We sell travel and cycling accessories, and customers ask for a small lock that ties a helmet, bag or locker to something fixed while they step away. We need a pocket combination lock with a self-coiling cable, to deter a passing thief rather than resist cutters.

1. Volume is 200,000 a year. The factory cost aim is US$1.60, assembled.
2. The body, without its cable and cable ends, is no more than 60 mm tall, 26 mm wide and 20 mm thick. The whole product weighs no more than 45 g.
3. At least 0.65 m of cable is free to use. When let go, it draws back into a coil no more than 40 mm across.
4. The free end threads a 5 mm eye, such as a zip puller.
5. There are 10,000 codes. The owner can change the code without a special tool, but only with the present code set. We ship at 0000.
6. With one digit wrong by one step, a 50 N push on the release does not free the cable.
7. The locked loop holds a 300 N pull without opening or damage.
8. The release needs no more than 12 N, and plugging the cable in no more than 15 N. Each digit steps with a clear click, at 1 to 3 N on the part the thumb turns.
9. It lives in pockets and is used in rain. It must not seize with rust.
10. The body cannot be opened with ordinary tools without leaving marks.
11. The front has a flat field of at least 12 x 10 mm for our printed mark.

## Design

### What the loads are

Two loads matter, and they need not share a path.

- **A thief's pull:** 300 N, taken as tension in the cable, so 300 N at each of its two ends.
- **A thief's thumb:** 50 N on the release with a wrong code.

The mass limit is tight. The cable alone takes about 15 g: 730 mm of 3.6 mm PVC jacket over a 1.5 mm steel rope. That leaves 30 g for everything else.

### Keeping the pull off the dials

| Choice | Taken | Rejected, and why |
|---|---|---|
| What holds the cable | A slide at the top grips a ball-headed pin; the dials only block the slide | A pin running through the dials. With one digit wrong, 300 N falls on one lug with about 0.8 mm² of contact: 375 MPa, above zinc's yield of about 220 MPa |
| Shells | Glass-filled nylon | Zinc. Even 5 cm³ of shell weighs about 33 g, over the limit once the cable is added |
| Closing the body | Ultrasonic weld | Screws. They can be undone, and add parts and labour against the cost aim |
| Changing the code | Lift the inner sleeves out of the dials | Dials fixed to their sleeves. This saves four parts but fixes the code |

The pull runs from the ball to the slide's fork, and from the slide's foot into the top wall of both shells. The fixed end pulls an anchor against a rib.

### Four dials in a thin body

Each dial is 14 mm across. Its axis lies on the parting plane, 6 mm behind the front face, so the rim stands 1 mm out for the thumb. Behind the axis come 7 mm of dial, 1.13 mm of room for the click spring, its 0.17 mm strip and a 1.5 mm floor. The rear shell is therefore 9.8 mm deep.

The 7.7 mm pitch is a 3.9 mm dial plus a 3.8 mm gap. The gap holds 2.2 mm of sleeve lift, a 1 mm saddle that backs the sleeves, and 0.6 mm of clearance.

The raised pad for the buyer's mark brings the total thickness to 17.5 mm. It is cored from behind to keep its wall thin.

### How a wrong digit stops the slide

A bolt runs up through four sleeves, with one lug in each. Pushing the slide 3 mm drives its 28° wedge over the bolt's ramp and lowers the bolt by 3 × tan 28° = 1.6 mm. The lugs can pass only if all four keyways lie under them.

With a digit wrong, a lug lands on a ledge after 0.35 mm. The slide has then moved 0.35 / tan 28° = 0.66 mm. The fork's tips start about 1.4 mm past the ball's centre, so about 0.7 mm remains, or an estimated 0.5 mm with all play taken up. Freeing the ball needs about 2.7 mm.

Without friction, a 50 N push gives 50 / tan 28° = 94 N on the lug. On 0.8 mm² that is about 120 MPa, which calls for metal sleeves and bolt. The force ends in the reset button's shoulder at 94 / 17 mm² = 5.5 MPa, which plastic can carry.

### Changing the code with a pen

A button sunk 0.2 mm into the bottom lifts all four sleeves 2.2 mm. Their keys are 1.6 mm long, so they clear the dials by 0.6 mm, or 0.4 mm with the dials' play in their windows. The keyways slide over the lugs, which hold the sleeves at the open position while the dials turn. With a wrong code the ledges hit the lugs and the button stops.

The keys' tips are tapered and the grooves' mouths flared, so they find each other from 0.88 mm off at 4.2 mm radius, or 12°.

### The two cable ends

The pin has a 4 mm ball and a 2 mm neck, and can swivel 10° to the left and right. At 300 N:

- the neck carries 300 / 3.14 mm² = 95 MPa
- the ball covers about 4.2 mm² of fork, 71 MPa on average, and more where it first touches
- the slide's foot bears on about 30 mm² of top wall, at 10 MPa on average; bending there is estimated at 37 MPa, too near ABS's limit for a lasting pull, hence the nylon
- the anchor bears on 9 mm² of rib, at 33 MPa.

The barrel is swaged on the bare rope and its mouth crimped on the jacket. The crimp measures 4.7 x 4.2 mm and passes a 5 mm eye.

### Materials and processes

At 200,000 a year, tools pay for every shaped piece. All shell seats are split on the parting plane, so neither shell needs side cores.

| Piece | Material | Process and what it asks |
|---|---|---|
| Two shells | PA6-GF30 | Moulded; 1.5 to 1.7 mm main walls, drafted ribs, tongues and posts for a shear weld |
| 4 dials | ABS | Moulded along the axis; notches and grooves open to a face |
| 4 sleeves | Zinc | Die-cast; two drafted core pins meet at the ledge |
| Bolt | Zinc, with a bonded dry-film lubricant | Die-cast; lugs lie in the parting plane |
| Latch slide | Zinc, copper and nickel plated, with the same dry film from the cap's underside down | Die-cast; a side core forms the fork |
| Reset button | Acetal | Moulded; one drafted core pin |
| Detent leaf | 301 spring steel, 0.17 mm | Progressive die; bend radius 0.8 mm |
| Locking pin | Stainless 304 | Turned from bar, then swaged |
| Anchor | Copper, zinc plated | Cut from tube, then swaged; soft enough to close on the rope |
| 2 coil springs | Stainless 304 | Coiled automatically |

The cable is bought ready coiled, with its ends stripped. A moulded tick marks each place on a dial, longer at zero; the numerals are printed afterwards, and are not drawn.

### Order of assembly

1. Swage the pin and anchor on the cable, and pull-test them.
2. Thread the spring, sleeves with dials, and reset button on the bolt. Turn dial 2 one digit: its sleeve hangs on a lug and the stack holds its own spring.
3. Lay the greased stack in the front shell and turn dial 2 back.
4. Lay in the slide with its spring, then the anchor.
5. Stake the detent leaf in the rear shell. Guide that shell on by the front shell's two posts, and weld.
6. Plug in the pin. Test opening, blocking and resetting, and leave the lock at 0000.

### Check against the brief

The model that follows doesn't yet have the thicker neck named below. The neck, the dry film's test and the thumb's downward press hold up its release; the leaf's strip can still change at the trial run.

| Need | Verdict |
|---|---|
| 1. Volume, cost | Processes suit the volume. Not costed; plastic shells, no screws and no shell side cores serve the aim |
| 2. Size | Met: 55.2 mm over the thumb slide, 23.5 and 17.5 mm |
| 2. Mass | About 40 g estimated; to be weighed |
| 3. Cable | Met: about 0.71 m free; coil 34.6 mm across. The coil's return is to be tested |
| 4. 5 mm eye | Met: 4.7 mm at the widest |
| 5. Codes | Met: 10⁴, changed with a pen at the present code only |
| 6. Wrong digit | Met on geometry, with about 0.5 mm of fork left past the ball's centre; the 50 N push is to be tested |
| 7. 300 N | In line with the cable ends: average stresses acceptable; fork and swages to be pull-tested. **Across the pin: missed** |
| 8. Release | About 6.4 N from the springs at friction 0.2; 6.5 to 11 N estimated greased. **Missed** dry (25 N or more) or when a thumb also presses down hard (up to 15 N). Against the first, and for plugging in, the slide and bolt have a bonded dry-film lubricant; the miss stands until that is costed and tested without grease. Against the second, the thumb's ridge is 1.2 mm high and can be pushed from the side, where one of 0.3 mm has to be pressed down on to be gripped. A hard press still takes up to 15 N; how hard thumbs press on this ridge is to be measured |
| 8. Plugging in | 4.6 to 11 N estimated greased; **missed** dry, at about 34 N |
| 8. Dial click | Met on estimate: 1.0 to 2.6 N. A leaf of 0.15 mm would give 0.9 to 1.8 N, and down to 0.7 N at low friction; one of 0.17 mm gives (0.17 / 0.15)³ = 1.46 times the force. The low end has no margin and is to be measured at the trial run |
| 9. Rain | To be tested. There are no seals; stainless, plating and grease limit rust |
| 10. Tampering | Welded, no fasteners; prying is to be tested |
| 11. Mark | Met |

The thin neck is the main weak spot. A 25 N side load at the barrel's end, about 16 mm out, gives 25 × 16 / 0.785 mm³ = 510 MPa, about where cold-drawn 304 yields. A taut loop that pulls the two ends apart bends it at an estimated 125 N. The lock should stay shut, but the pin is damaged. The neck must therefore be 2.8 mm thick, to bend only at 125 × (2.8 / 2)³ = 343 N. The ball, fork and mouth must grow with it, within the 5 mm eye, and the slide's stroke and release force be worked out again; a 300 N pull across the pin must then show that the nylon mouth bears the stiffer neck.

A printed card in the pack explains two habits to the user: the code must be set to plug the pin in, and the slide must be held while the pin is pulled out.

design.py (build123d, millimetres) builds the pieces and their assembly, and ends with product, the parts list, where each made piece names the folder of its shop programs. Its other words: bodies: what moves as one, the first standing still; joins: how the copies of a body hold; joints: a tree, each at 0 in the pose drawn; after: joints that move first; holds_by: the pair that keeps a setting, or hand, or load; flexible: thin and springy; stops: copies that meet at the end of a range; followers: pushed along until they touch; springs: their two ends; cables: drawn only; order: each copy with the way it comes from, and how far; show: about six seconds of the product at work; stands: false if it is held, hung or bolted down; set: formed after fitting; comes_out: pulls right out; bends: pressed aside as the other moves; yearly: how many are made in a year; spec: the ratings, loads, sizes and flows of such a product; turn: leaves its place by turning; aside: pushed off its place meanwhile.

FILE: design.py
"""Pocket combination lock: four dials, a thumb slide and a self-coiling cable."""
from functools import cache
from math import cos, radians, sin, tan

from build123d import *


# Shells, bolt and latch are drawn lying on the parting plane: X across, Y up the lock, Z toward the front.
UPRIGHT = Rot(90, 0, 0)
PLAY = 0.12  # a side, in running fits
STROKE, LIFT = 3, 2.2  # of the latch slide and of the reset button

# Body
WIDTH, HEIGHT, CORNER, EDGE = 23.5, 53.5, 8, 2
FRONT, REAR = 6, 9.8  # depths of the shells
WALL, FLOOR, FLOOR_FILLET, RIB = 1.7, 1.5, 0.6, 1.2
DRAFT, RIB_DRAFT, PIN_DRAFT = 1, 0.6, 1.5
PAD_W, PAD_BOTTOM, PAD_CORNER, PAD_INSET, PAD_LEDGE = 20, 34.6, 3, 0.4, 0.9
PAD_STEP, PAD_RISE = 0.7, 1  # heights of its two steps
WINDOW_W, WINDOW_H, WINDOW_BEVEL = 10.5, 4.3, 0.15
MARK_D, MARK_DOT, MARK_DEPTH = 2.8, 1.6, 0.3
CEILING, BULKHEAD = 50.7, 44.5  # below the top wall, and on top of the cross rib
STUD_X, STUD_D, STUD_L, STUD_HOLE, STAKE_D, STAKE_H = -7.6, 1.4, 2.1, 1.5, 2.6, 0.8
GUSSET_X, SADDLE_X, SADDLE_FROM, SADDLE_TO = -3.9, -4.5, 0.5, 1.5

# Ultrasonic weld: a shear joint along the rim, and on a post to each side of the latch
TONGUE_W, TONGUE_H, TONGUE_RUNS = 0.8, 1.6, [(-1, 3, 49.5), (1, 3, 34.6), (1, 46.4, 49)]  # side, from, to
POSTS, POST_D, POST_L, POST_ROOT, POST_BOSS = [(-6.6, 40), (6.9, 45)], 2, 4, 2.4, 3.8
PILOT_PLAY, TONGUE_PLAY = 0.05, 0.15
WELD_STOCK, COLLAPSE, FLASH_TRAP = 0.25, 1, 0.5  # the stock melts as the shells close by COLLAPSE

# Dials
DIAL_D, DIAL_W, PITCH, DIGITS = 14, 3.9, 7.7, 10
DIALS = [PITCH * k for k in (1, 2, 3, 4)]
WEBS = [y + PITCH / 2 for y in DIALS[:-1]]
NOTCH_DEPTH, NOTCH_SLOPE, NOTCH_ROOT = 0.55, 32, 0.6
NOTCH_R, STEP = DIAL_D / 2 - NOTCH_DEPTH, 360 / DIGITS
TICK_W, TICK_L, ZERO_L = 0.5, 2.2, 3.3

# Sleeves, reset button and bolt
SLEEVE_D, SLEEVE_BORE, LEDGE, SLEEVE_BELOW = 6.8, 5, 4.7, 0.35
KEYS, KEY_W, KEY_L, KEY_R = 5, 0.95, 1.6, 4.2
KEY_LEAD, LEAD_L = 0.38, 0.55  # keys are pointed and grooves flared: they mesh from 12 degrees off, and a lifted sleeve strays 9
SLEEVE_LEAD = 0.3  # a lifted sleeve's rim enters the next dial's bore
SLEEVES = [y - DIAL_W / 2 - SLEEVE_BELOW for y in DIALS]
STACK_TOP = SLEEVES[-1] + PITCH
STEM_D, STEM_FROM, RESET_SEAT, RESET_LEAD = 4.6, 0.2, 2.6, 0.35
SHAFT_D, BOLT_TIP = 2.6, 3.6
LUG_W, LUG_L, LUG_R, LUG_GAP, LUG_LEAD, KEYWAY_W = 1.6, 2.3, 2.3, 0.35, 0.15, 1.8
COLLAR_W, COLLAR_T, BOSS_L = 7.6, 1.2, 3.3
COLLAR_Y = BULKHEAD - RIB - COLLAR_T
RAMP_FROM, RAMP_TO, RAMP_TOP, RAMP_T, RAMP_ANGLE = -1.1, 3.3, 46.7, 5, 28  # its foot lies flush with the bulkhead
RAMP_SLOPE = tan(radians(RAMP_ANGLE))
DROP = STROKE * RAMP_SLOPE

# Latch slide
CAP_FROM, CAP_TO, CAP_LOW, CAP_TOP, CAP_TAIL = -3.8, 7.7, 54, 55.2, 52.8
NICK_X, NICK_R, NICK_DEPTH, THUMB_TO = 1.9, 1.5, 0.25, 3.8
SLIDE_T, TRACK_Y, NECK_T, SLIDE_BACK = 7, 52.2, 4.4, 1.5
HEEL_FROM, HEEL_Y = -1.5, BULKHEAD + 0.4
FOOT_T, FORK_Y, FORK_TIP, HORN_TIP, LEAD_Y, LEAD_ANGLE = 8.4, 47.6, -6, -6.7, 48.8, 22
SLOT_W, SLOT_END, GROOVE_Y, GROOVE_END = 2.2, -3.4, 46.8, -4.3
SPRING_Y, SPRING_SEAT, SEAT_DEPTH, SPIGOT_D, SPIGOT_L = 48.4, 8.2, 0.7, 1.7, 2.5

# Springs: wire, outside, active coils, free length, fitted length
BOLT_SPRING = (0.45, 6.2, 4, 10.4, COLLAR_Y - STACK_TOP)
LATCH_SPRING = (0.3, 2.6, 8, 8.4, SPRING_SEAT - SLIDE_BACK)

# Detent leaf
LEAF_T, LEAF_R, PRELOAD = 0.17, 0.8, 0.3
LEAF_Y = REAR - FLOOR - LEAF_T  # on the floor, from where a finger meets its notch along the tangent, and clicks alike both ways
SPINE_W, FINGER_W, FINGER_TAIL, SLOT_R = 2.4, 3.8, 1.7, 0.6
ROOT_X, ROOT_ANGLE, ROOT_FREE = -5.6, 9, 3  # the fingers are bent ROOT_FREE further than they sit, to press in spite of the dials' play

# Locking pin; its lengths run from where it enters the body
ENTRY, PIN_LEAN = (-6, 53.2), 12
BARREL_D, BARREL_FROM, BARREL_TO, BARREL_BEVEL = 4.3, 2.5, 15.3, 0.4
NECK_D, NECK_FILLET = 2, 0.4
CRIMP_L, CRIMP_W, CRIMP_T, DENT_L, DENT_W, DENT_DEPTH = 4.5, 4.7, 4.2, 6.6, 4, 0.25  # DENT_L and DENT_W are the punch's
BALL_D, SWIVEL = 4, 10
BAR_D, GROWTH = 4.8, 1.2  # the barrel is swaged down from the bar's size, and grows longer by GROWTH
SOCKET_D, SOCKET_L, SOCKET_WALL, ROPE_DEPTH = 3.7, 4, 0.4, 5.6  # the bores for the jacket and, beyond it, for the rope, as drilled
BALL_AT = (BULKHEAD + BALL_D / 2 - ENTRY[1]) / cos(radians(PIN_LEAN))  # the ball rests on the bulkhead
GUIDE_FROM, GUIDE_TO, CRADLE_TO, CRADLE_TOP = -3.3, -1.4, -1.8, FORK_Y - 2 * PLAY  # ribs round the ball
SOCKET_AT, BLANK_TO = BARREL_TO - SOCKET_L, BARREL_TO - GROWTH

# Cable and anchor
CABLE_D, EXIT_Y, EXIT_LEAN = 3.6, 42.5, 33
ROPE_D, ROPE_HOLE, ROPE_SQUEEZED, ROPE_L = 1.5, 1.8, 1.3, 6.4
ANCHOR_D, ANCHOR_L, ANCHOR_AT, ANCHOR_RIB, GRIP_D = 4.8, 3.4, -6.1, 2, 3.4  # the rib pinches the jacket to GRIP_D
SHELF_X, SHELF_Y = 5.1, DIALS[-1] + WINDOW_H / 2 + 0.15
MOUTH_Y, MOUTH_L, MOUTH_W, MOUTH_DEPTH = 42.4, 7.6, 4.2, 0.4
COIL_R, COIL_SKEW, COIL_BACK, COIL_STEP = 15.5, 28, 8, 3.8
COIL_CENTRES = [(1.5, 92.5), (5, 91.5), (7, 91.5), (10.5, 88), (15.5, 87), (19.5, 86), (23.5, 86), (25.5, 88)]
LAST_TURN = [(35, -11.5, 98), (39, -4, 89), (35.5, -0.5, 78)]

PIN_AXIS = Pos(*ENTRY) * Rot(0, 0, PIN_LEAN)  # Y runs out of the body
CABLE_AXIS = Pos(WIDTH / 2, EXIT_Y) * Rot(0, 0, -EXIT_LEAN)
SPRING_AXIS, GROOVE_AXIS = (Pos(0, y) * Rot(0, 0, -90) for y in (SPRING_Y, GROOVE_Y))
ALONG_X, ALONG_Y = Rot(0, 90, 0), Rot(-90, 0, 0)
LOW, HIGH = ((Align.CENTER, Align.CENTER, end) for end in (Align.MIN, Align.MAX))


def rod(d, start, end, axis=Location()):
    """A cylinder along Y of the given axis, in the parting plane."""
    return Solid.make_cylinder(d / 2, end - start).moved(axis * Pos(0, start) * ALONG_Y)


def patch(x0, x1, y0, y1, axis=Location()):
    return Face.make_rect(x1 - x0, y1 - y0).moved(axis * Pos((x0 + x1) / 2, (y0 + y1) / 2))


def block(x0, x1, y0, y1, depth):
    """A drafted box that reaches depth to each side of the parting plane."""
    with BuildPart() as box:
        extrude(patch(x0, x1, y0, y1), depth, taper=RIB_DRAFT)
        mirror(about=Plane.XY)
    return box.part


def outline(inset=0):
    with BuildSketch() as sketch:
        with Locations((0, HEIGHT / 2)):
            RectangleRounded(WIDTH - 2 * inset, HEIGHT - 2 * inset, CORNER - inset)
    return sketch.sketch


def shield(inset=0):
    """The pad: round below, and bounded by the body's outline above."""
    with BuildSketch() as sketch:
        with Locations((0, PAD_BOTTOM + PAD_W)):
            SlotOverall(2 * PAD_W - 2 * inset, PAD_W - 2 * inset, rotation=90)
        add(outline(PAD_INSET + inset), mode=Mode.INTERSECT)
        fillet(sketch.vertices().filter_by(lambda v: abs(v.X) > PAD_W / 2 - inset - 0.01).group_by(Axis.Y)[-1], PAD_CORNER - inset)
    return sketch.sketch


@cache
def outside(depth):
    """The solid form of a shell; the front one carries the pad and the index marks."""
    with BuildPart() as body:
        extrude(outline(), depth, taper=DRAFT)
        fillet(body.edges().group_by(Axis.Z)[-1], EDGE)
        if depth == FRONT:
            extrude(shield().moved(Pos(Z=depth - EDGE)), EDGE + PAD_STEP, taper=DRAFT)
            fillet(body.edges().group_by(Axis.Z)[-1], PAD_STEP / 2)
            extrude(shield(PAD_LEDGE).moved(Pos(Z=depth + PAD_STEP)), PAD_RISE, taper=DRAFT)
            fillet(body.edges().group_by(Axis.Z)[-1], 0.9 * PAD_RISE)
            with Locations(*[(0, y, depth - MARK_DEPTH) for y in WEBS]):
                Cone(MARK_D / 2 - MARK_DEPTH / 2, MARK_D / 2, MARK_DEPTH, align=LOW, mode=Mode.SUBTRACT)
                Cone(MARK_DOT / 2, MARK_DOT / 2 - MARK_DEPTH, MARK_DEPTH, align=LOW)
    return body.part


def room(depth):
    """The hollow of a shell between its ribs."""
    side, bore = WIDTH / 2, CABLE_D / 2 + PLAY
    with BuildSketch() as plan:
        add(patch(-side, side, 0, HEIGHT))
        add([
            patch(-side, side, CEILING, HEIGHT),  # top wall
            patch(-side, side, BULKHEAD - RIB, BULKHEAD),  # bulkhead
            patch(-side, side, 0, RESET_SEAT),  # seat of the reset button
            patch(-side, side, SLEEVES[0] - RIB - PLAY, SLEEVES[0] - PLAY),  # its guide
            *[patch(SADDLE_X, side, y + SADDLE_FROM, y + SADDLE_TO) for y in WEBS],  # saddles, which back the sleeves against a thumb
            patch(GUIDE_FROM, GUIDE_TO, BALL_AT - 2.2, -2, PIN_AXIS),  # guides the pin's ball past the fork
            patch(ENTRY[0] - 1, CRADLE_TO, CRADLE_TOP - RIB, CRADLE_TOP),  # cradle: it rings the ball, and the fork rides on it
            patch(SPRING_SEAT - SEAT_DEPTH, side, SPRING_Y - LATCH_SPRING[1] / 2 - RIB, HEIGHT),  # seat of the latch spring
            patch(-bore - RIB, side, ANCHOR_AT, ANCHOR_AT + ANCHOR_RIB, CABLE_AXIS),  # the anchor bears on this rib
            patch(-bore - RIB, -bore + 0.2, ANCHOR_AT, 0, CABLE_AXIS),  # its tie to the bulkhead
            patch(-1, 1, ANCHOR_AT - ANCHOR_L - 1, ANCHOR_AT, CABLE_AXIS),  # cradle of the anchor
            patch(SHELF_X, side, SHELF_Y, SHELF_Y + RIB),  # shelf, which keeps the rope's cut end off the top dial
            patch(DIAL_D / 2 + 0.5, side, SHELF_Y - 0.9, SHELF_Y + RIB),  # stop behind the anchor
        ], mode=Mode.SUBTRACT)
        with Locations(*POSTS):
            Circle((POST_ROOT if depth == FRONT else POST_BOSS) / 2, mode=Mode.SUBTRACT)
    with BuildPart() as hollow:
        extrude(outline(WALL), depth - FLOOR, taper=DRAFT)
        fillet(hollow.edges().group_by(Axis.Z)[-1], FLOOR_FILLET)
        if depth == FRONT:  # the pad is cored from behind
            extrude(shield(PAD_LEDGE + 1.6).moved(Pos(Z=depth - FLOOR)), PAD_STEP + PAD_RISE, taper=DRAFT)
        extrude(plan.sketch, depth + PAD_RISE, taper=RIB_DRAFT, mode=Mode.INTERSECT)
    return hollow.part


def half_shell(depth):
    """What both shells share: each holds one half of every seat."""
    with BuildPart() as shell:
        add(outside(depth))
        add(room(depth), mode=Mode.SUBTRACT)
        add([
            rod(STEM_D + 2 * PLAY, -1, RESET_SEAT + 0.5),  # reset button
            rod(SLEEVE_D + 2 * PLAY, RESET_SEAT + 0.5, DIALS[-1]),  # its guide, and the saddles
            rod(BALL_D + 2 * PLAY, BALL_AT - 1.5, 2, PIN_AXIS),  # locking pin
            Solid.make_cone(BALL_D / 2 + PLAY, BALL_D / 2 + 0.8, 2).moved(PIN_AXIS * Pos(0, -1.1) * ALONG_Y),  # its flared mouth
            rod(CABLE_D + 2 * PLAY, ANCHOR_AT + ANCHOR_RIB - 0.2, 4, CABLE_AXIS),  # jacket, its grip and the anchor
            rod(GRIP_D, ANCHOR_AT, 0, CABLE_AXIS),
            rod(ANCHOR_D + 2 * PLAY, ANCHOR_AT - ANCHOR_L - 0.25, ANCHOR_AT, CABLE_AXIS),
            rod(LATCH_SPRING[1] + 0.3, SLIDE_BACK, SPRING_SEAT, SPRING_AXIS),  # latch spring
            block(RAMP_FROM - PLAY, RAMP_TO + PLAY, COLLAR_Y, HEEL_Y, RAMP_T / 2 + PLAY),  # the bolt's square head, which can't turn
            block(ENTRY[0], SLIDE_BACK + STROKE, CEILING - 0.2, CAP_TOP, NECK_T / 2 + PLAY),  # slot, whose end stops the open slide
            block(CAP_FROM, WIDTH / 2, TRACK_Y, CAP_TOP, SLIDE_T / 2 + PLAY),  # track of the cap, whose end stops the shut one
        ], mode=Mode.SUBTRACT)
        with BuildSketch(Plane.YZ.offset(WIDTH / 2)):  # oblong mouth for the cable
            with Locations((MOUTH_Y, 0)):
                SlotOverall(MOUTH_L, MOUTH_W)
        extrude(amount=-MOUTH_DEPTH, mode=Mode.SUBTRACT)
    return shell.part


def seam(stock=0, extra=0, behind=0):
    """Tongues and posts, less stock on their welded flanks and longer by extra; behind is room at the tongues' backs."""
    with BuildSketch() as runs:
        add([patch(*sorted((0, side * WIDTH)), start, end) for side, start, end in TONGUE_RUNS])
    with BuildPart() as joint:
        with BuildSketch():
            add(outline(WALL - TONGUE_W + stock))
            add(outline(WALL + behind), mode=Mode.SUBTRACT)
            add(runs.sketch, mode=Mode.INTERSECT)
        extrude(amount=TONGUE_H + extra)
        with Locations(*POSTS):  # the posts enter first, and pilot the rear shell over the works
            Cone(POST_D / 2 - stock, POST_D / 2 - stock - 0.04, POST_L + extra, align=LOW)
    return joint.part


def make_front_shell():
    x, half = (size / 2 + FRONT * tan(radians(RIB_DRAFT)) for size in (WINDOW_W, WINDOW_H))
    with BuildPart() as shell:
        add(half_shell(FRONT))
        add([block(-x, x, y - half, y + half, FRONT + 1) for y in DIALS], mode=Mode.SUBTRACT)
        chamfer(shell.edges(Select.LAST).filter_by_position(Axis.Z, FRONT - 0.01, FRONT + 0.01), WINDOW_BEVEL)
        add([block(-x - 0.7, x + 0.7, y - half, y + half, FRONT - 0.9) for y in DIALS], mode=Mode.SUBTRACT)  # room for the dials' rims
        mirror(seam(), Plane.XY)
    return shell.part


def make_rear_shell(moulded=False):
    """As welded, with three studs heat-staked over the detent leaf; as moulded, with weld stock and straight studs."""
    with BuildPart() as shell:
        add(half_shell(REAR))
        if moulded:  # rebates and sockets first guide the tongues and posts, then narrow by the stock, and end in a flash trap
            add([seam(-PILOT_PLAY, -COLLAPSE, TONGUE_PLAY), seam(WELD_STOCK, FLASH_TRAP, TONGUE_PLAY)], mode=Mode.SUBTRACT)
        else:
            add(seam(behind=TONGUE_PLAY), mode=Mode.SUBTRACT)
        with Locations(*[(STUD_X, y, LEAF_Y) for y in WEBS]):
            Cylinder(STUD_D / 2, LEAF_T, align=LOW)
            if moulded:
                Cylinder(STUD_D / 2, STUD_L, align=HIGH)
            else:
                Cone(STAKE_D / 2 - 0.3, STAKE_D / 2, STAKE_H, align=HIGH)
        with BuildSketch(Plane.XY.offset(REAR - FLOOR)):  # gusset behind the slide, where the cable pulls on the top wall
            add(patch(GUSSET_X - RIB / 2, GUSSET_X + RIB / 2, CRADLE_TOP - RIB / 2, CEILING + 0.5))
        extrude(amount=FOOT_T / 2 + 0.3 - REAR + FLOOR, taper=RIB_DRAFT)
        mirror(about=Plane.XY, mode=Mode.REPLACE)
    return shell.part


def make_dial():
    spread = 1 / tan(radians(NOTCH_SLOPE))
    with BuildPart() as dial:
        with BuildSketch() as rim:
            Circle(DIAL_D / 2)
            with PolarLocations(NOTCH_R, DIGITS):
                Polygon((0, 0), (1, -spread), (1, spread), align=None, mode=Mode.SUBTRACT)
            fillet(rim.vertices().sort_by_distance((0, 0, 0))[:DIGITS], NOTCH_ROOT)
        extrude(amount=DIAL_W, taper=RIB_DRAFT)
        bore = SLEEVE_D / 2 + PLAY
        Cone(bore, bore + 0.04, DIAL_W, align=LOW, mode=Mode.SUBTRACT)
        with BuildPart(mode=Mode.PRIVATE) as groove:  # flared grooves for the sleeve's keys
            with BuildSketch(Plane.YZ):
                half, floor = KEY_W / 2 + PLAY, -KEY_L - 0.4
                Polygon((0, 0), (0, floor), (half, floor), (half, -LEAD_L), (half + KEY_LEAD, 0), align=None)
                mirror(about=Plane.YZ)
            extrude(amount=-1.2)
        with Locations((0, 0, DIAL_W)), PolarLocations(KEY_R + 0.2, DIGITS):
            add(groove.part, mode=Mode.SUBTRACT)
        with BuildSketch(Plane.XY.offset(DIAL_W)):
            with PolarLocations(DIAL_D / 2, DIGITS - 1, start_angle=STEP - 90, angular_range=360 - STEP):
                Circle(TICK_W / 2)
        extrude(amount=-TICK_L, mode=Mode.SUBTRACT)
        with BuildSketch(Plane.XY.offset(DIAL_W)):  # the tick for zero is longer and wider
            with Locations((0, -DIAL_D / 2 - TICK_W / 2)):
                Circle(TICK_W)
        extrude(amount=-ZERO_L, mode=Mode.SUBTRACT)
    return dial.part


def make_sleeve():
    r, bore, key_top, lean = SLEEVE_D / 2, SHAFT_D / 2 + PLAY, SLEEVE_BELOW + DIAL_W, 0.06
    flare = tan(radians(PIN_DRAFT))
    with BuildPart() as sleeve:
        with BuildSketch(Plane.XZ):
            Polygon((bore + flare * LEDGE, 0), (r - lean, 0), (r, key_top), (r - lean, PITCH - SLEEVE_LEAD), (r - lean - SLEEVE_LEAD, PITCH),
                    (SLEEVE_BORE / 2 + flare * (PITCH - LEDGE), PITCH), (SLEEVE_BORE / 2, LEDGE), (bore, LEDGE), align=None)
        revolve(axis=Axis.Z)
        with BuildPart(mode=Mode.PRIVATE) as key:  # pointed below, to find the dial's grooves
            with BuildSketch(Plane.YZ):
                Polygon((0, 0), (0, -KEY_L), (KEY_W / 2 - KEY_LEAD, -KEY_L), (KEY_W / 2, LEAD_L - KEY_L), (KEY_W / 2, 0), align=None)
                mirror(about=Plane.YZ)
            extrude(amount=r - KEY_R - 0.4)
        with Locations((0, 0, key_top)), PolarLocations(KEY_R, KEYS):
            add(key.part)
        with BuildSketch():  # keyway
            Circle(SLEEVE_BORE / 2 + flare * LEDGE)
            Rectangle(r, KEYWAY_W + 2 * flare * LEDGE, align=(Align.MIN, Align.CENTER), mode=Mode.INTERSECT)
        extrude(amount=LEDGE, taper=PIN_DRAFT, mode=Mode.SUBTRACT)
    return sleeve.part


def make_reset_button():
    """Pressed with a pen, it lifts the sleeves' keys out of the dials."""
    r, bore, top, floor = SLEEVE_D / 2, SHAFT_D / 2 + PLAY, SLEEVES[0], BOLT_TIP - LIFT
    with BuildPart() as button:
        with BuildSketch(Plane.XZ):
            Polygon((0, STEM_FROM + 0.3), (0.8, STEM_FROM), (STEM_D / 2 - 0.2, STEM_FROM), (STEM_D / 2, STEM_FROM + 0.2), (STEM_D / 2, RESET_SEAT),
                    (r - 0.04, RESET_SEAT), (r, top - RESET_LEAD), (r - RESET_LEAD, top), (bore + 0.04, top), (bore, floor), (0, floor), align=None)
        revolve(axis=Axis.Z)
    return button.part


def ramp_x(y):
    """Where the ramp's face, and the heel on it, reach that height."""
    return RAMP_FROM + (y - BULKHEAD) / RAMP_SLOPE

def make_bolt():
    with BuildPart() as bolt:
        add(rod(SHAFT_D, BOLT_TIP, COLLAR_Y))
        chamfer(bolt.edges().filter_by(GeomType.CIRCLE).sort_by(Axis.Y)[0], 0.3)
        with BuildPart(mode=Mode.PRIVATE) as lug:  # it stands over a sleeve's ledge, and passes only through its keyway
            Box(LUG_R, LUG_L, LUG_W, align=(Align.MIN, Align.MIN, Align.CENTER))
            chamfer(lug.edges().filter_by(Axis.X).group_by(Axis.Y)[0], LUG_LEAD)
            add(rod(2 * LUG_R, 0, LUG_L), mode=Mode.INTERSECT)
        with Locations(*[(0, y + LEDGE + LUG_GAP) for y in SLEEVES]):
            add(lug.part)
        add(rod(SLEEVE_BORE, COLLAR_Y - BOSS_L, COLLAR_Y + 0.1))  # centres the spring
        with BuildPart():
            with BuildSketch():  # collar
                add(patch(-COLLAR_W / 2, COLLAR_W / 2, COLLAR_Y, COLLAR_Y + COLLAR_T))
            extrude(amount=SLEEVE_D / 2, taper=RIB_DRAFT)
            chamfer(edges().group_by(Axis.Z)[-1], 0.3)
            with BuildSketch():  # the ramp that the slide's heel presses down
                Polygon((RAMP_FROM, COLLAR_Y), (RAMP_TO, COLLAR_Y), (RAMP_TO, RAMP_TOP), (ramp_x(RAMP_TOP), RAMP_TOP), (RAMP_FROM, BULKHEAD), align=None)
            extrude(amount=RAMP_T / 2, taper=RIB_DRAFT)
            mirror(about=Plane.XY)
    return bolt.part

def make_latch():
    """The bolt's spring holds it up against the ceiling, and all its play lies below.
    A wrong code stops it with the fork's tips still 0.5 past the ball's centre."""
    sole, lean = TRACK_Y + 2 * PLAY, tan(radians(LEAD_ANGLE))
    with BuildPart() as latch:
        with BuildSketch():  # foot: the fork's two horns and the heel
            Polygon((FORK_TIP, FORK_Y), (HEEL_FROM, FORK_Y), (HEEL_FROM, HEEL_Y), (ramp_x(HEEL_Y), HEEL_Y),
                    (SLIDE_BACK, BULKHEAD + (SLIDE_BACK - RAMP_FROM) * RAMP_SLOPE), (SLIDE_BACK, CEILING), (HORN_TIP, CEILING), (FORK_TIP, LEAD_Y), align=None)
        extrude(amount=FOOT_T / 2, taper=RIB_DRAFT)
        with BuildSketch():  # cap, with a nick and a ridge for the thumb
            with BuildLine():
                Polyline((THUMB_TO, CAP_TOP), (NICK_X, CAP_TOP), (NICK_X, CAP_LOW), (CAP_FROM, CAP_LOW), (CAP_FROM, sole), (CAP_TO, sole), (CAP_TO, CAP_TAIL))
                TangentArc((THUMB_TO, CAP_TOP), (CAP_TO, CAP_TAIL), tangent=(1, 0))
            make_face()
            with Locations((NICK_X, CAP_LOW + NICK_R - NICK_DEPTH)):
                Circle(NICK_R, mode=Mode.SUBTRACT)
        extrude(amount=SLIDE_T / 2, taper=RIB_DRAFT)
        with BuildSketch():  # neck
            Polygon((FORK_TIP, LEAD_Y), (SLIDE_BACK, LEAD_Y), (SLIDE_BACK, CAP_TAIL), (CAP_FROM + 1, CAP_LOW), (FORK_TIP, CAP_LOW), align=None)
        extrude(amount=NECK_T / 2, taper=RIB_DRAFT)
        mirror(about=Plane.XY)
        with BuildSketch():  # the steep lead-in runs up the neck; on it the ball pushes the slide aside
            Polygon((FORK_TIP, LEAD_Y), (FORK_TIP + (CAP_LOW - LEAD_Y) * lean, CAP_LOW), (HORN_TIP, CAP_LOW), (HORN_TIP, LEAD_Y), align=None)
        extrude(amount=NECK_T / 2, both=True, mode=Mode.SUBTRACT)
        with BuildSketch(Plane.XZ.offset(-CAP_TOP)):  # slot for the pin's neck
            with Locations((FORK_TIP, 0)):
                SlotOverall(2 * (SLOT_END - FORK_TIP), SLOT_W)
        extrude(amount=CAP_TOP - HEEL_Y, mode=Mode.SUBTRACT)
        add(rod(BALL_D, HORN_TIP, GROOVE_END, GROOVE_AXIS), mode=Mode.SUBTRACT)  # groove in which the ball bears
        with Locations((GROOVE_END, GROOVE_Y)):
            Sphere(BALL_D / 2, rotation=(0, 90, 0), mode=Mode.SUBTRACT)
        add(rod(SPIGOT_D, SLIDE_BACK - 0.1, SLIDE_BACK + SPIGOT_L, SPRING_AXIS))
    return latch.part


def leaf_line():
    """The middle of a finger from spine to tip: its V lies in the notch half a digit off the back."""
    off, y = STEP / 2, LEAF_Y + LEAF_T / 2
    point = Vector(0, NOTCH_R + LEAF_T / 2 / cos(radians(NOTCH_SLOPE))).rotate(Axis.Z, -off) - Vector(0, PRELOAD)
    root = Vector(ROOT_X, y)
    knee = Axis(root, Vector(1, 0).rotate(Axis.Z, -ROOT_ANGLE)).intersect(Axis(point, Vector(1, 0).rotate(Axis.Z, -NOTCH_SLOPE - off)))
    return Vector(STUD_X - SPINE_W / 2, y), root, knee, point, point + Vector(FINGER_TAIL, 0).rotate(Axis.Z, NOTCH_SLOPE - off)


def make_detent_leaf():
    with BuildPart() as leaf:
        with BuildSketch(Plane.XY.offset(DIALS[0] - FINGER_W / 2)):
            with BuildLine():
                FilletPolyline(*leaf_line(), radius=LEAF_R + LEAF_T / 2)
            trace(line_width=LEAF_T)
        extrude(amount=DIALS[-1] - DIALS[0] + FINGER_W)
        with BuildSketch(Plane.XZ):
            with Locations(*[(STUD_X + SPINE_W / 2, y) for y in WEBS]):
                RectangleRounded(DIAL_D, PITCH - FINGER_W, SLOT_R, align=(Align.MIN, Align.CENTER))
            with Locations(*[(STUD_X, y) for y in WEBS]):
                Circle(STUD_HOLE / 2)
        extrude(amount=-REAR, mode=Mode.SUBTRACT)
    return leaf.part


def turned_pin(blank=False):
    """Ball, neck and barrel; the blank's barrel is thicker, shorter and bored, with a thin mouth."""
    ball, neck, barrel, mouth = BALL_D / 2, NECK_D / 2, (BAR_D if blank else BARREL_D) / 2, SOCKET_D / 2 + SOCKET_WALL
    step, socket, floor = BLANK_TO - CRIMP_L, BLANK_TO - SOCKET_L, BLANK_TO - SOCKET_L - ROPE_DEPTH
    throat = (neck, BALL_AT + (ball ** 2 - neck ** 2) ** 0.5)
    end = [(barrel, step), (mouth, step), (mouth, BLANK_TO), (SOCKET_D / 2, BLANK_TO),
           (SOCKET_D / 2, socket), (ROPE_HOLE / 2, socket - 0.3 * (SOCKET_D - ROPE_HOLE)),  # a funnel for the rope
           (ROPE_HOLE / 2, floor), (0, floor - 0.3 * ROPE_HOLE)] if blank else [(barrel, BARREL_TO), (0, BARREL_TO)]
    with BuildPart() as pin:
        with BuildSketch(Plane.XZ) as half:
            with BuildLine():
                Polyline(throat, (neck, BARREL_FROM), (BARREL_D / 2 - BARREL_BEVEL, BARREL_FROM), (barrel, BARREL_FROM + BARREL_BEVEL + barrel - BARREL_D / 2),
                         *end, (0, BALL_AT - ball))
                ThreePointArc(throat, (ball, BALL_AT), (0, BALL_AT - ball))
            make_face()
            fillet(half.vertices().filter_by(lambda v: abs(v.X - neck) < 0.01), NECK_FILLET)
        revolve(axis=Axis.Z)
    return pin.part


def make_rope_end():
    """An end of the bought cable's rope, from its cut face: it is squeezed by the swage, and runs on into the jacket."""
    rope, squeezed = ROPE_D / 2, ROPE_SQUEEZED / 2
    with BuildPart() as end:
        with BuildSketch(Plane.XZ):
            Polygon((0, 0), (squeezed, 0), (squeezed, ANCHOR_L), (rope, ANCHOR_L + 0.2), (rope, ROPE_L), (0, ROPE_L), align=None)
        revolve(axis=Axis.Z)
    return end.part


def dent(grow=0):
    with BuildPart() as egg:
        with BuildSketch(Plane.XZ):
            Ellipse(DENT_W / 2 + grow, DENT_L / 2 + grow)
            split(bisect_by=Plane.YZ)
        revolve(axis=Axis.Z)
    return egg.part


def make_pin():
    """The dies swage the barrel round on the bare rope, and then crimp its mouth oval on the jacket, with a dent a side."""
    wall, dents = SOCKET_WALL, [(0, side * (CRIMP_T / 2 + DENT_W / 2 - DENT_DEPTH), BARREL_TO - CRIMP_L / 2) for side in (-1, 1)]
    with BuildPart() as pin:
        add(turned_pin())
        split(bisect_by=Plane.XY.offset(BARREL_TO - CRIMP_L), keep=Keep.BOTTOM)
        with BuildSketch(Plane.XY.offset(BARREL_TO - CRIMP_L)):
            Ellipse(CRIMP_W / 2, CRIMP_T / 2)
        extrude(amount=CRIMP_L)
        with BuildPart(mode=Mode.SUBTRACT):  # the jacket's socket, into which the dents bulge
            with BuildSketch(Plane.XY.offset(SOCKET_AT)):
                Ellipse(CRIMP_W / 2 - wall, CRIMP_T / 2 - wall)
            extrude(amount=SOCKET_L)
            with Locations(*dents):
                add(dent(wall), mode=Mode.SUBTRACT)
        with Locations(*dents):
            add(dent(), mode=Mode.SUBTRACT)
        add(make_rope_end().moved(Pos(Z=SOCKET_AT - ROPE_L)), mode=Mode.SUBTRACT)
    return pin.part


def make_anchor():  # as swaged on the rope, against the jacket's end; the rope is then cut flush
    with BuildPart() as anchor:
        Cylinder(ANCHOR_D / 2, ANCHOR_L)
        Cylinder(ROPE_SQUEEZED / 2, ANCHOR_L, mode=Mode.SUBTRACT)
    return anchor.part


def coil_spring(wire, outer, coils, free, fitted):
    with BuildPart() as spring:
        Cylinder(outer / 2, fitted, align=LOW)
        Cylinder(outer / 2 - wire, fitted, align=LOW, mode=Mode.SUBTRACT)
    return spring.part


def make_bolt_spring():
    return coil_spring(*BOLT_SPRING)


def make_latch_spring():
    return coil_spring(*LATCH_SPRING)


def coil(turn):
    """A point of the heat-set coil, so many turns from the pin's end."""
    k, angle, skew = int(turn), radians(360 * turn), radians(COIL_SKEW)
    x, z = (a + (b - a) * (turn - k) for a, b in zip(*COIL_CENTRES[k:k + 2]))
    across = -COIL_R * cos(angle)
    return Vector(x + across * cos(skew), COIL_BACK - COIL_STEP * turn + across * sin(skew), z + COIL_R * sin(angle))


PIN_PLACE, CABLE_PLACE = UPRIGHT * PIN_AXIS * ALONG_Y, UPRIGHT * CABLE_AXIS * ALONG_Y
PIN_WAY, CABLE_WAY = Plane(PIN_PLACE).z_dir, Plane(CABLE_PLACE).z_dir
PIN_END, ANCHOR_END = PIN_PLACE.position + PIN_WAY * SOCKET_AT, CABLE_PLACE.position + CABLE_WAY * ANCHOR_AT  # where the jacket ends
COIL = [*(coil(k / 8) for k in range(-1, 51)), *map(Vector, LAST_TURN), CABLE_PLACE.position + CABLE_WAY * 20]

if __name__ == "__main__":
    dial, sleeve, rope_end = make_dial(), make_sleeve(), make_rope_end()
    anchor_place = CABLE_PLACE * Pos(0, 0, ANCHOR_AT - ANCHOR_L / 2)
    assembly = Compound(children=[
        UPRIGHT * make_front_shell(),  # Front shell-1
        UPRIGHT * make_rear_shell(),  # Rear shell-1
        *[Pos(0, 0, z - DIAL_W / 2) * dial for z in DIALS],  # Dial
        *[Pos(0, 0, z) * sleeve for z in SLEEVES],  # Sleeve
        Location() * make_reset_button(),  # Reset button-1
        UPRIGHT * make_bolt(),  # Bolt-1
        Pos(0, 0, STACK_TOP) * make_bolt_spring(),  # Bolt spring-1
        UPRIGHT * make_latch(),  # Latch slide-1
        Pos(SLIDE_BACK, 0, SPRING_Y) * ALONG_X * make_latch_spring(),  # Latch spring-1
        Location() * make_detent_leaf(),  # Detent leaf-1
        PIN_PLACE * make_pin(),  # Locking pin-1
        PIN_PLACE * Pos(0, 0, SOCKET_AT - ROPE_L) * rope_end,  # Rope end-1
        anchor_place * make_anchor(),  # Anchor-1
        anchor_place * Pos(0, 0, -ANCHOR_L / 2) * rope_end,  # Rope end-2
    ])

FOUR, UP, BACK, PULL_OUT = (1, 2, 3, 4), [0, 0, 1], [0, 1, 0], 11
product = {
    "name": "Combination lock with coiled cable",
    "yearly": 200000,
    "pieces": {
        "Front shell": {"folder": "front_shell", "material": "PA6-GF30", "finish": "#141416 plastic"},
        "Rear shell": {"folder": "rear_shell", "material": "PA6-GF30", "finish": "#141416 plastic", "set": True},
        "Dial": {"folder": "dial", "material": "ABS", "finish": "#232326 plastic"},
        "Sleeve": {"folder": "sleeve", "material": "zinc", "finish": "zinc"},
        "Reset button": {"folder": "reset_button", "material": "acetal (POM)", "finish": "black plastic"},
        "Bolt": {"folder": "bolt", "material": "zinc", "finish": "zinc"},
        "Bolt spring": {"folder": "bolt_spring", "material": "stainless steel 304", "finish": "stainless steel"},
        "Latch slide": {"folder": "latch_slide", "material": "zinc", "finish": "nickel"},
        "Latch spring": {"folder": "latch_spring", "material": "stainless steel 304", "finish": "stainless steel"},
        "Detent leaf": {"folder": "detent_leaf", "material": "stainless spring steel 301", "finish": "stainless steel", "flexible": True},
        "Locking pin": {"folder": "locking_pin", "material": "stainless steel 304", "finish": "stainless steel", "set": True},
        "Anchor": {"folder": "anchor", "material": "copper", "finish": "zinc", "set": True},
        "Rope end": {"bought": "stripped end of the coiled cable, 1.5 mm 7 x 7 galvanised rope in a 3.6 mm PVC jacket, 730 long", "material": "steel", "finish": "zinc steel"},
    },
    "bodies": {
        "frame": ["Front shell-1", "Rear shell-1", "Detent leaf-1", "Anchor-1", "Rope end-2"],
        **{f"dial {k}": [f"Dial-{k}"] for k in FOUR},
        **{f"sleeve {k}": [f"Sleeve-{k}"] for k in FOUR},
        "reset": ["Reset button-1"], "bolt": ["Bolt-1"], "latch": ["Latch slide-1"], "pin": ["Locking pin-1", "Rope end-1"],
    },
    "joins": [
        ["Front shell-1", "Rear shell-1", "weld"],  # ultrasonic
        ["Rear shell-1", "Detent leaf-1", "stake"],
        ["Locking pin-1", "Rope end-1", "crimp"],
        ["Anchor-1", "Rope end-2", "crimp"],
    ],
    "joints": [  # the slide and the bolt have a dry film; the slide, the ramp and the sleeves are greased
        *[{"name": f"dial {k}", "type": "hinge", "on": "frame", "moves": f"dial {k}", "at": [0, 0, z], "axis": UP, "holds_by": ["Detent leaf-1", f"Dial-{k}"]} for k, z in zip(FOUR, DIALS)],
        # A sleeve turns with its dial; once lifted it is held by the bolt's lug, and the dial turns alone to a new code
        *[{"name": f"sleeve {k}", "type": "slide", "on": f"dial {k}", "moves": f"sleeve {k}", "at": [0, 0, z], "axis": UP, "range": [0, LIFT]} for k, z in zip(FOUR, DIALS)],
        # Reset and release run their ranges only with the code dialled, as drawn; a wrong dial stops them on a lug
        {"name": "reset", "type": "slide", "on": "frame", "moves": "reset", "at": [0, 0, RESET_SEAT], "axis": UP, "range": [0, LIFT], "holds_by": "hand"},
        {"name": "release", "type": "slide", "on": "frame", "moves": "latch", "at": [0, 0, TRACK_Y], "axis": [1, 0, 0], "range": [0, STROKE]},
        {"name": "bolt", "type": "slide", "on": "frame", "moves": "bolt", "at": [0, 0, BULKHEAD], "axis": UP, "range": [-DROP, 0]},
        # The ball also spins and rocks a little in its fork. It needs the release only to come out: going in, it cams the slide aside
        {"name": "pin", "type": "turn-slide", "on": "frame", "moves": "pin", "at": PIN_PLACE.position + PIN_WAY * BALL_AT, "axis": PIN_WAY, "about": BACK,
         "range": {"slide": [0, PULL_OUT], "turn": [-SWIVEL, SWIVEL]}, "comes_out": True, "after": {"release": STROKE}, "holds_by": ["Latch slide-1", "Locking pin-1"]},
    ],
    "followers": [
        {"joint": "bolt", "between": ["Bolt-1", "Latch slide-1"], "toward": 1},
        *[{"joint": f"sleeve {k}", "between": [f"Sleeve-{k}", f"Sleeve-{k - 1}" if k > 1 else "Reset button-1"], "toward": -1} for k in FOUR],
    ],
    "stops": [  # each stop on the front shell has its other half on the rear shell
        {"joint": "release", "at": 0, "between": ["Latch slide-1", "Front shell-1"]},
        {"joint": "release", "at": STROKE, "between": ["Latch slide-1", "Front shell-1"]},
        {"joint": "bolt", "at": 0, "between": ["Bolt-1", "Front shell-1"]},
        {"joint": "pin.slide", "at": 0, "between": ["Locking pin-1", "Front shell-1"]},
        {"joint": "reset", "at": 0, "between": ["Reset button-1", "Front shell-1"]},
        {"joint": "reset", "at": LIFT, "between": ["Reset button-1", "Bolt-1"]},
    ],
    "bends": [["Detent leaf-1", f"Dial-{k}"] for k in FOUR],
    "springs": [
        {"copy": "Bolt spring-1", "from": ["sleeve 4", [0, 0, STACK_TOP]], "to": ["bolt", [0, 0, COLLAR_Y]]},
        {"copy": "Latch spring-1", "from": ["latch", [SLIDE_BACK, 0, SPRING_Y]], "to": ["frame", [SPRING_SEAT, 0, SPRING_Y]]},
    ],
    "cables": [{"d": CABLE_D, "finish": "#3b3a36 plastic", "through": [
        *[["pin", PIN_END + PIN_WAY * run, PIN_WAY] for run in (0, SOCKET_L)],
        *[["frame", here, (after - before).normalized()] for before, here, after in zip(COIL, COIL[1:], COIL[2:])],
        *[["frame", point, -CABLE_WAY] for point in (COIL[-1], ANCHOR_END)],
    ]}],
    "order": [
        {"put": ["Front shell-1"]},
        # With dial 2 turned a digit, its sleeve hangs on the lug below: the stack then holds its own spring while it is laid in
        {"group": "stack", "steps": [
            {"put": ["Bolt-1"]},
            *[{"put": [copy], "from": [0, 0, -1], "travel": 45} for copy in ["Bolt spring-1", *[f"{piece}-{k}" for k in FOUR[::-1] for piece in ("Sleeve", "Dial")], "Reset button-1"]],
        ]},
        {"put": ["@stack"], "from": BACK, "travel": 25},
        {"group": "slide", "steps": [{"put": ["Latch slide-1"]}, {"put": ["Latch spring-1"], "from": [1, 0, 0], "travel": 10}]},
        {"put": ["@slide"], "from": BACK, "travel": 20},
        # Both ends are crimped on the one cable before it comes to the line
        {"group": "free end", "steps": [{"put": ["Rope end-1"]}, {"put": ["Locking pin-1"], "from": -PIN_WAY, "travel": 14}]},
        {"group": "fixed end", "steps": [{"put": ["Rope end-2"]}, {"put": ["Anchor-1"], "from": -CABLE_WAY, "travel": 8}]},
        {"put": ["@fixed end"], "from": BACK, "travel": 20},
        {"group": "back", "steps": [{"put": ["Detent leaf-1"]}, {"put": ["Rear shell-1"], "from": BACK, "travel": 15}]},
        {"put": ["@back"], "from": BACK, "travel": 20},
        {"put": ["@free end"], "from": PIN_WAY, "travel": 15, "aside": {"Latch slide-1": [STROKE, 0, 0], "Bolt-1": [0, 0, -DROP]}},
    ],
    "show": [
        {"move": {"dial 1": 3 * STEP, "dial 2": -5 * STEP, "dial 3": 6 * STEP, "dial 4": -2 * STEP}, "seconds": 1},
        *[{"move": {f"dial {k}": 0}, "seconds": 0.6} for k in FOUR[::-1]],
        {"move": {"release": STROKE}, "seconds": 0.5},
        {"move": {"pin.slide": PULL_OUT}, "seconds": 1},
        {"move": {"pin.slide": 0}, "seconds": 0.9},
        {"move": {"release": 0}, "seconds": 0.3},
    ],
    "stands": False,
    "spec": {
        "work": [{"drive": "release", "by": "finger", "out": "bolt", "travel": DROP}],
        "loads": [{"on": "Locking pin-1", "newtons": 300, "way": PIN_WAY}, {"on": "Anchor-1", "newtons": 300, "way": CABLE_WAY}],
    },
}
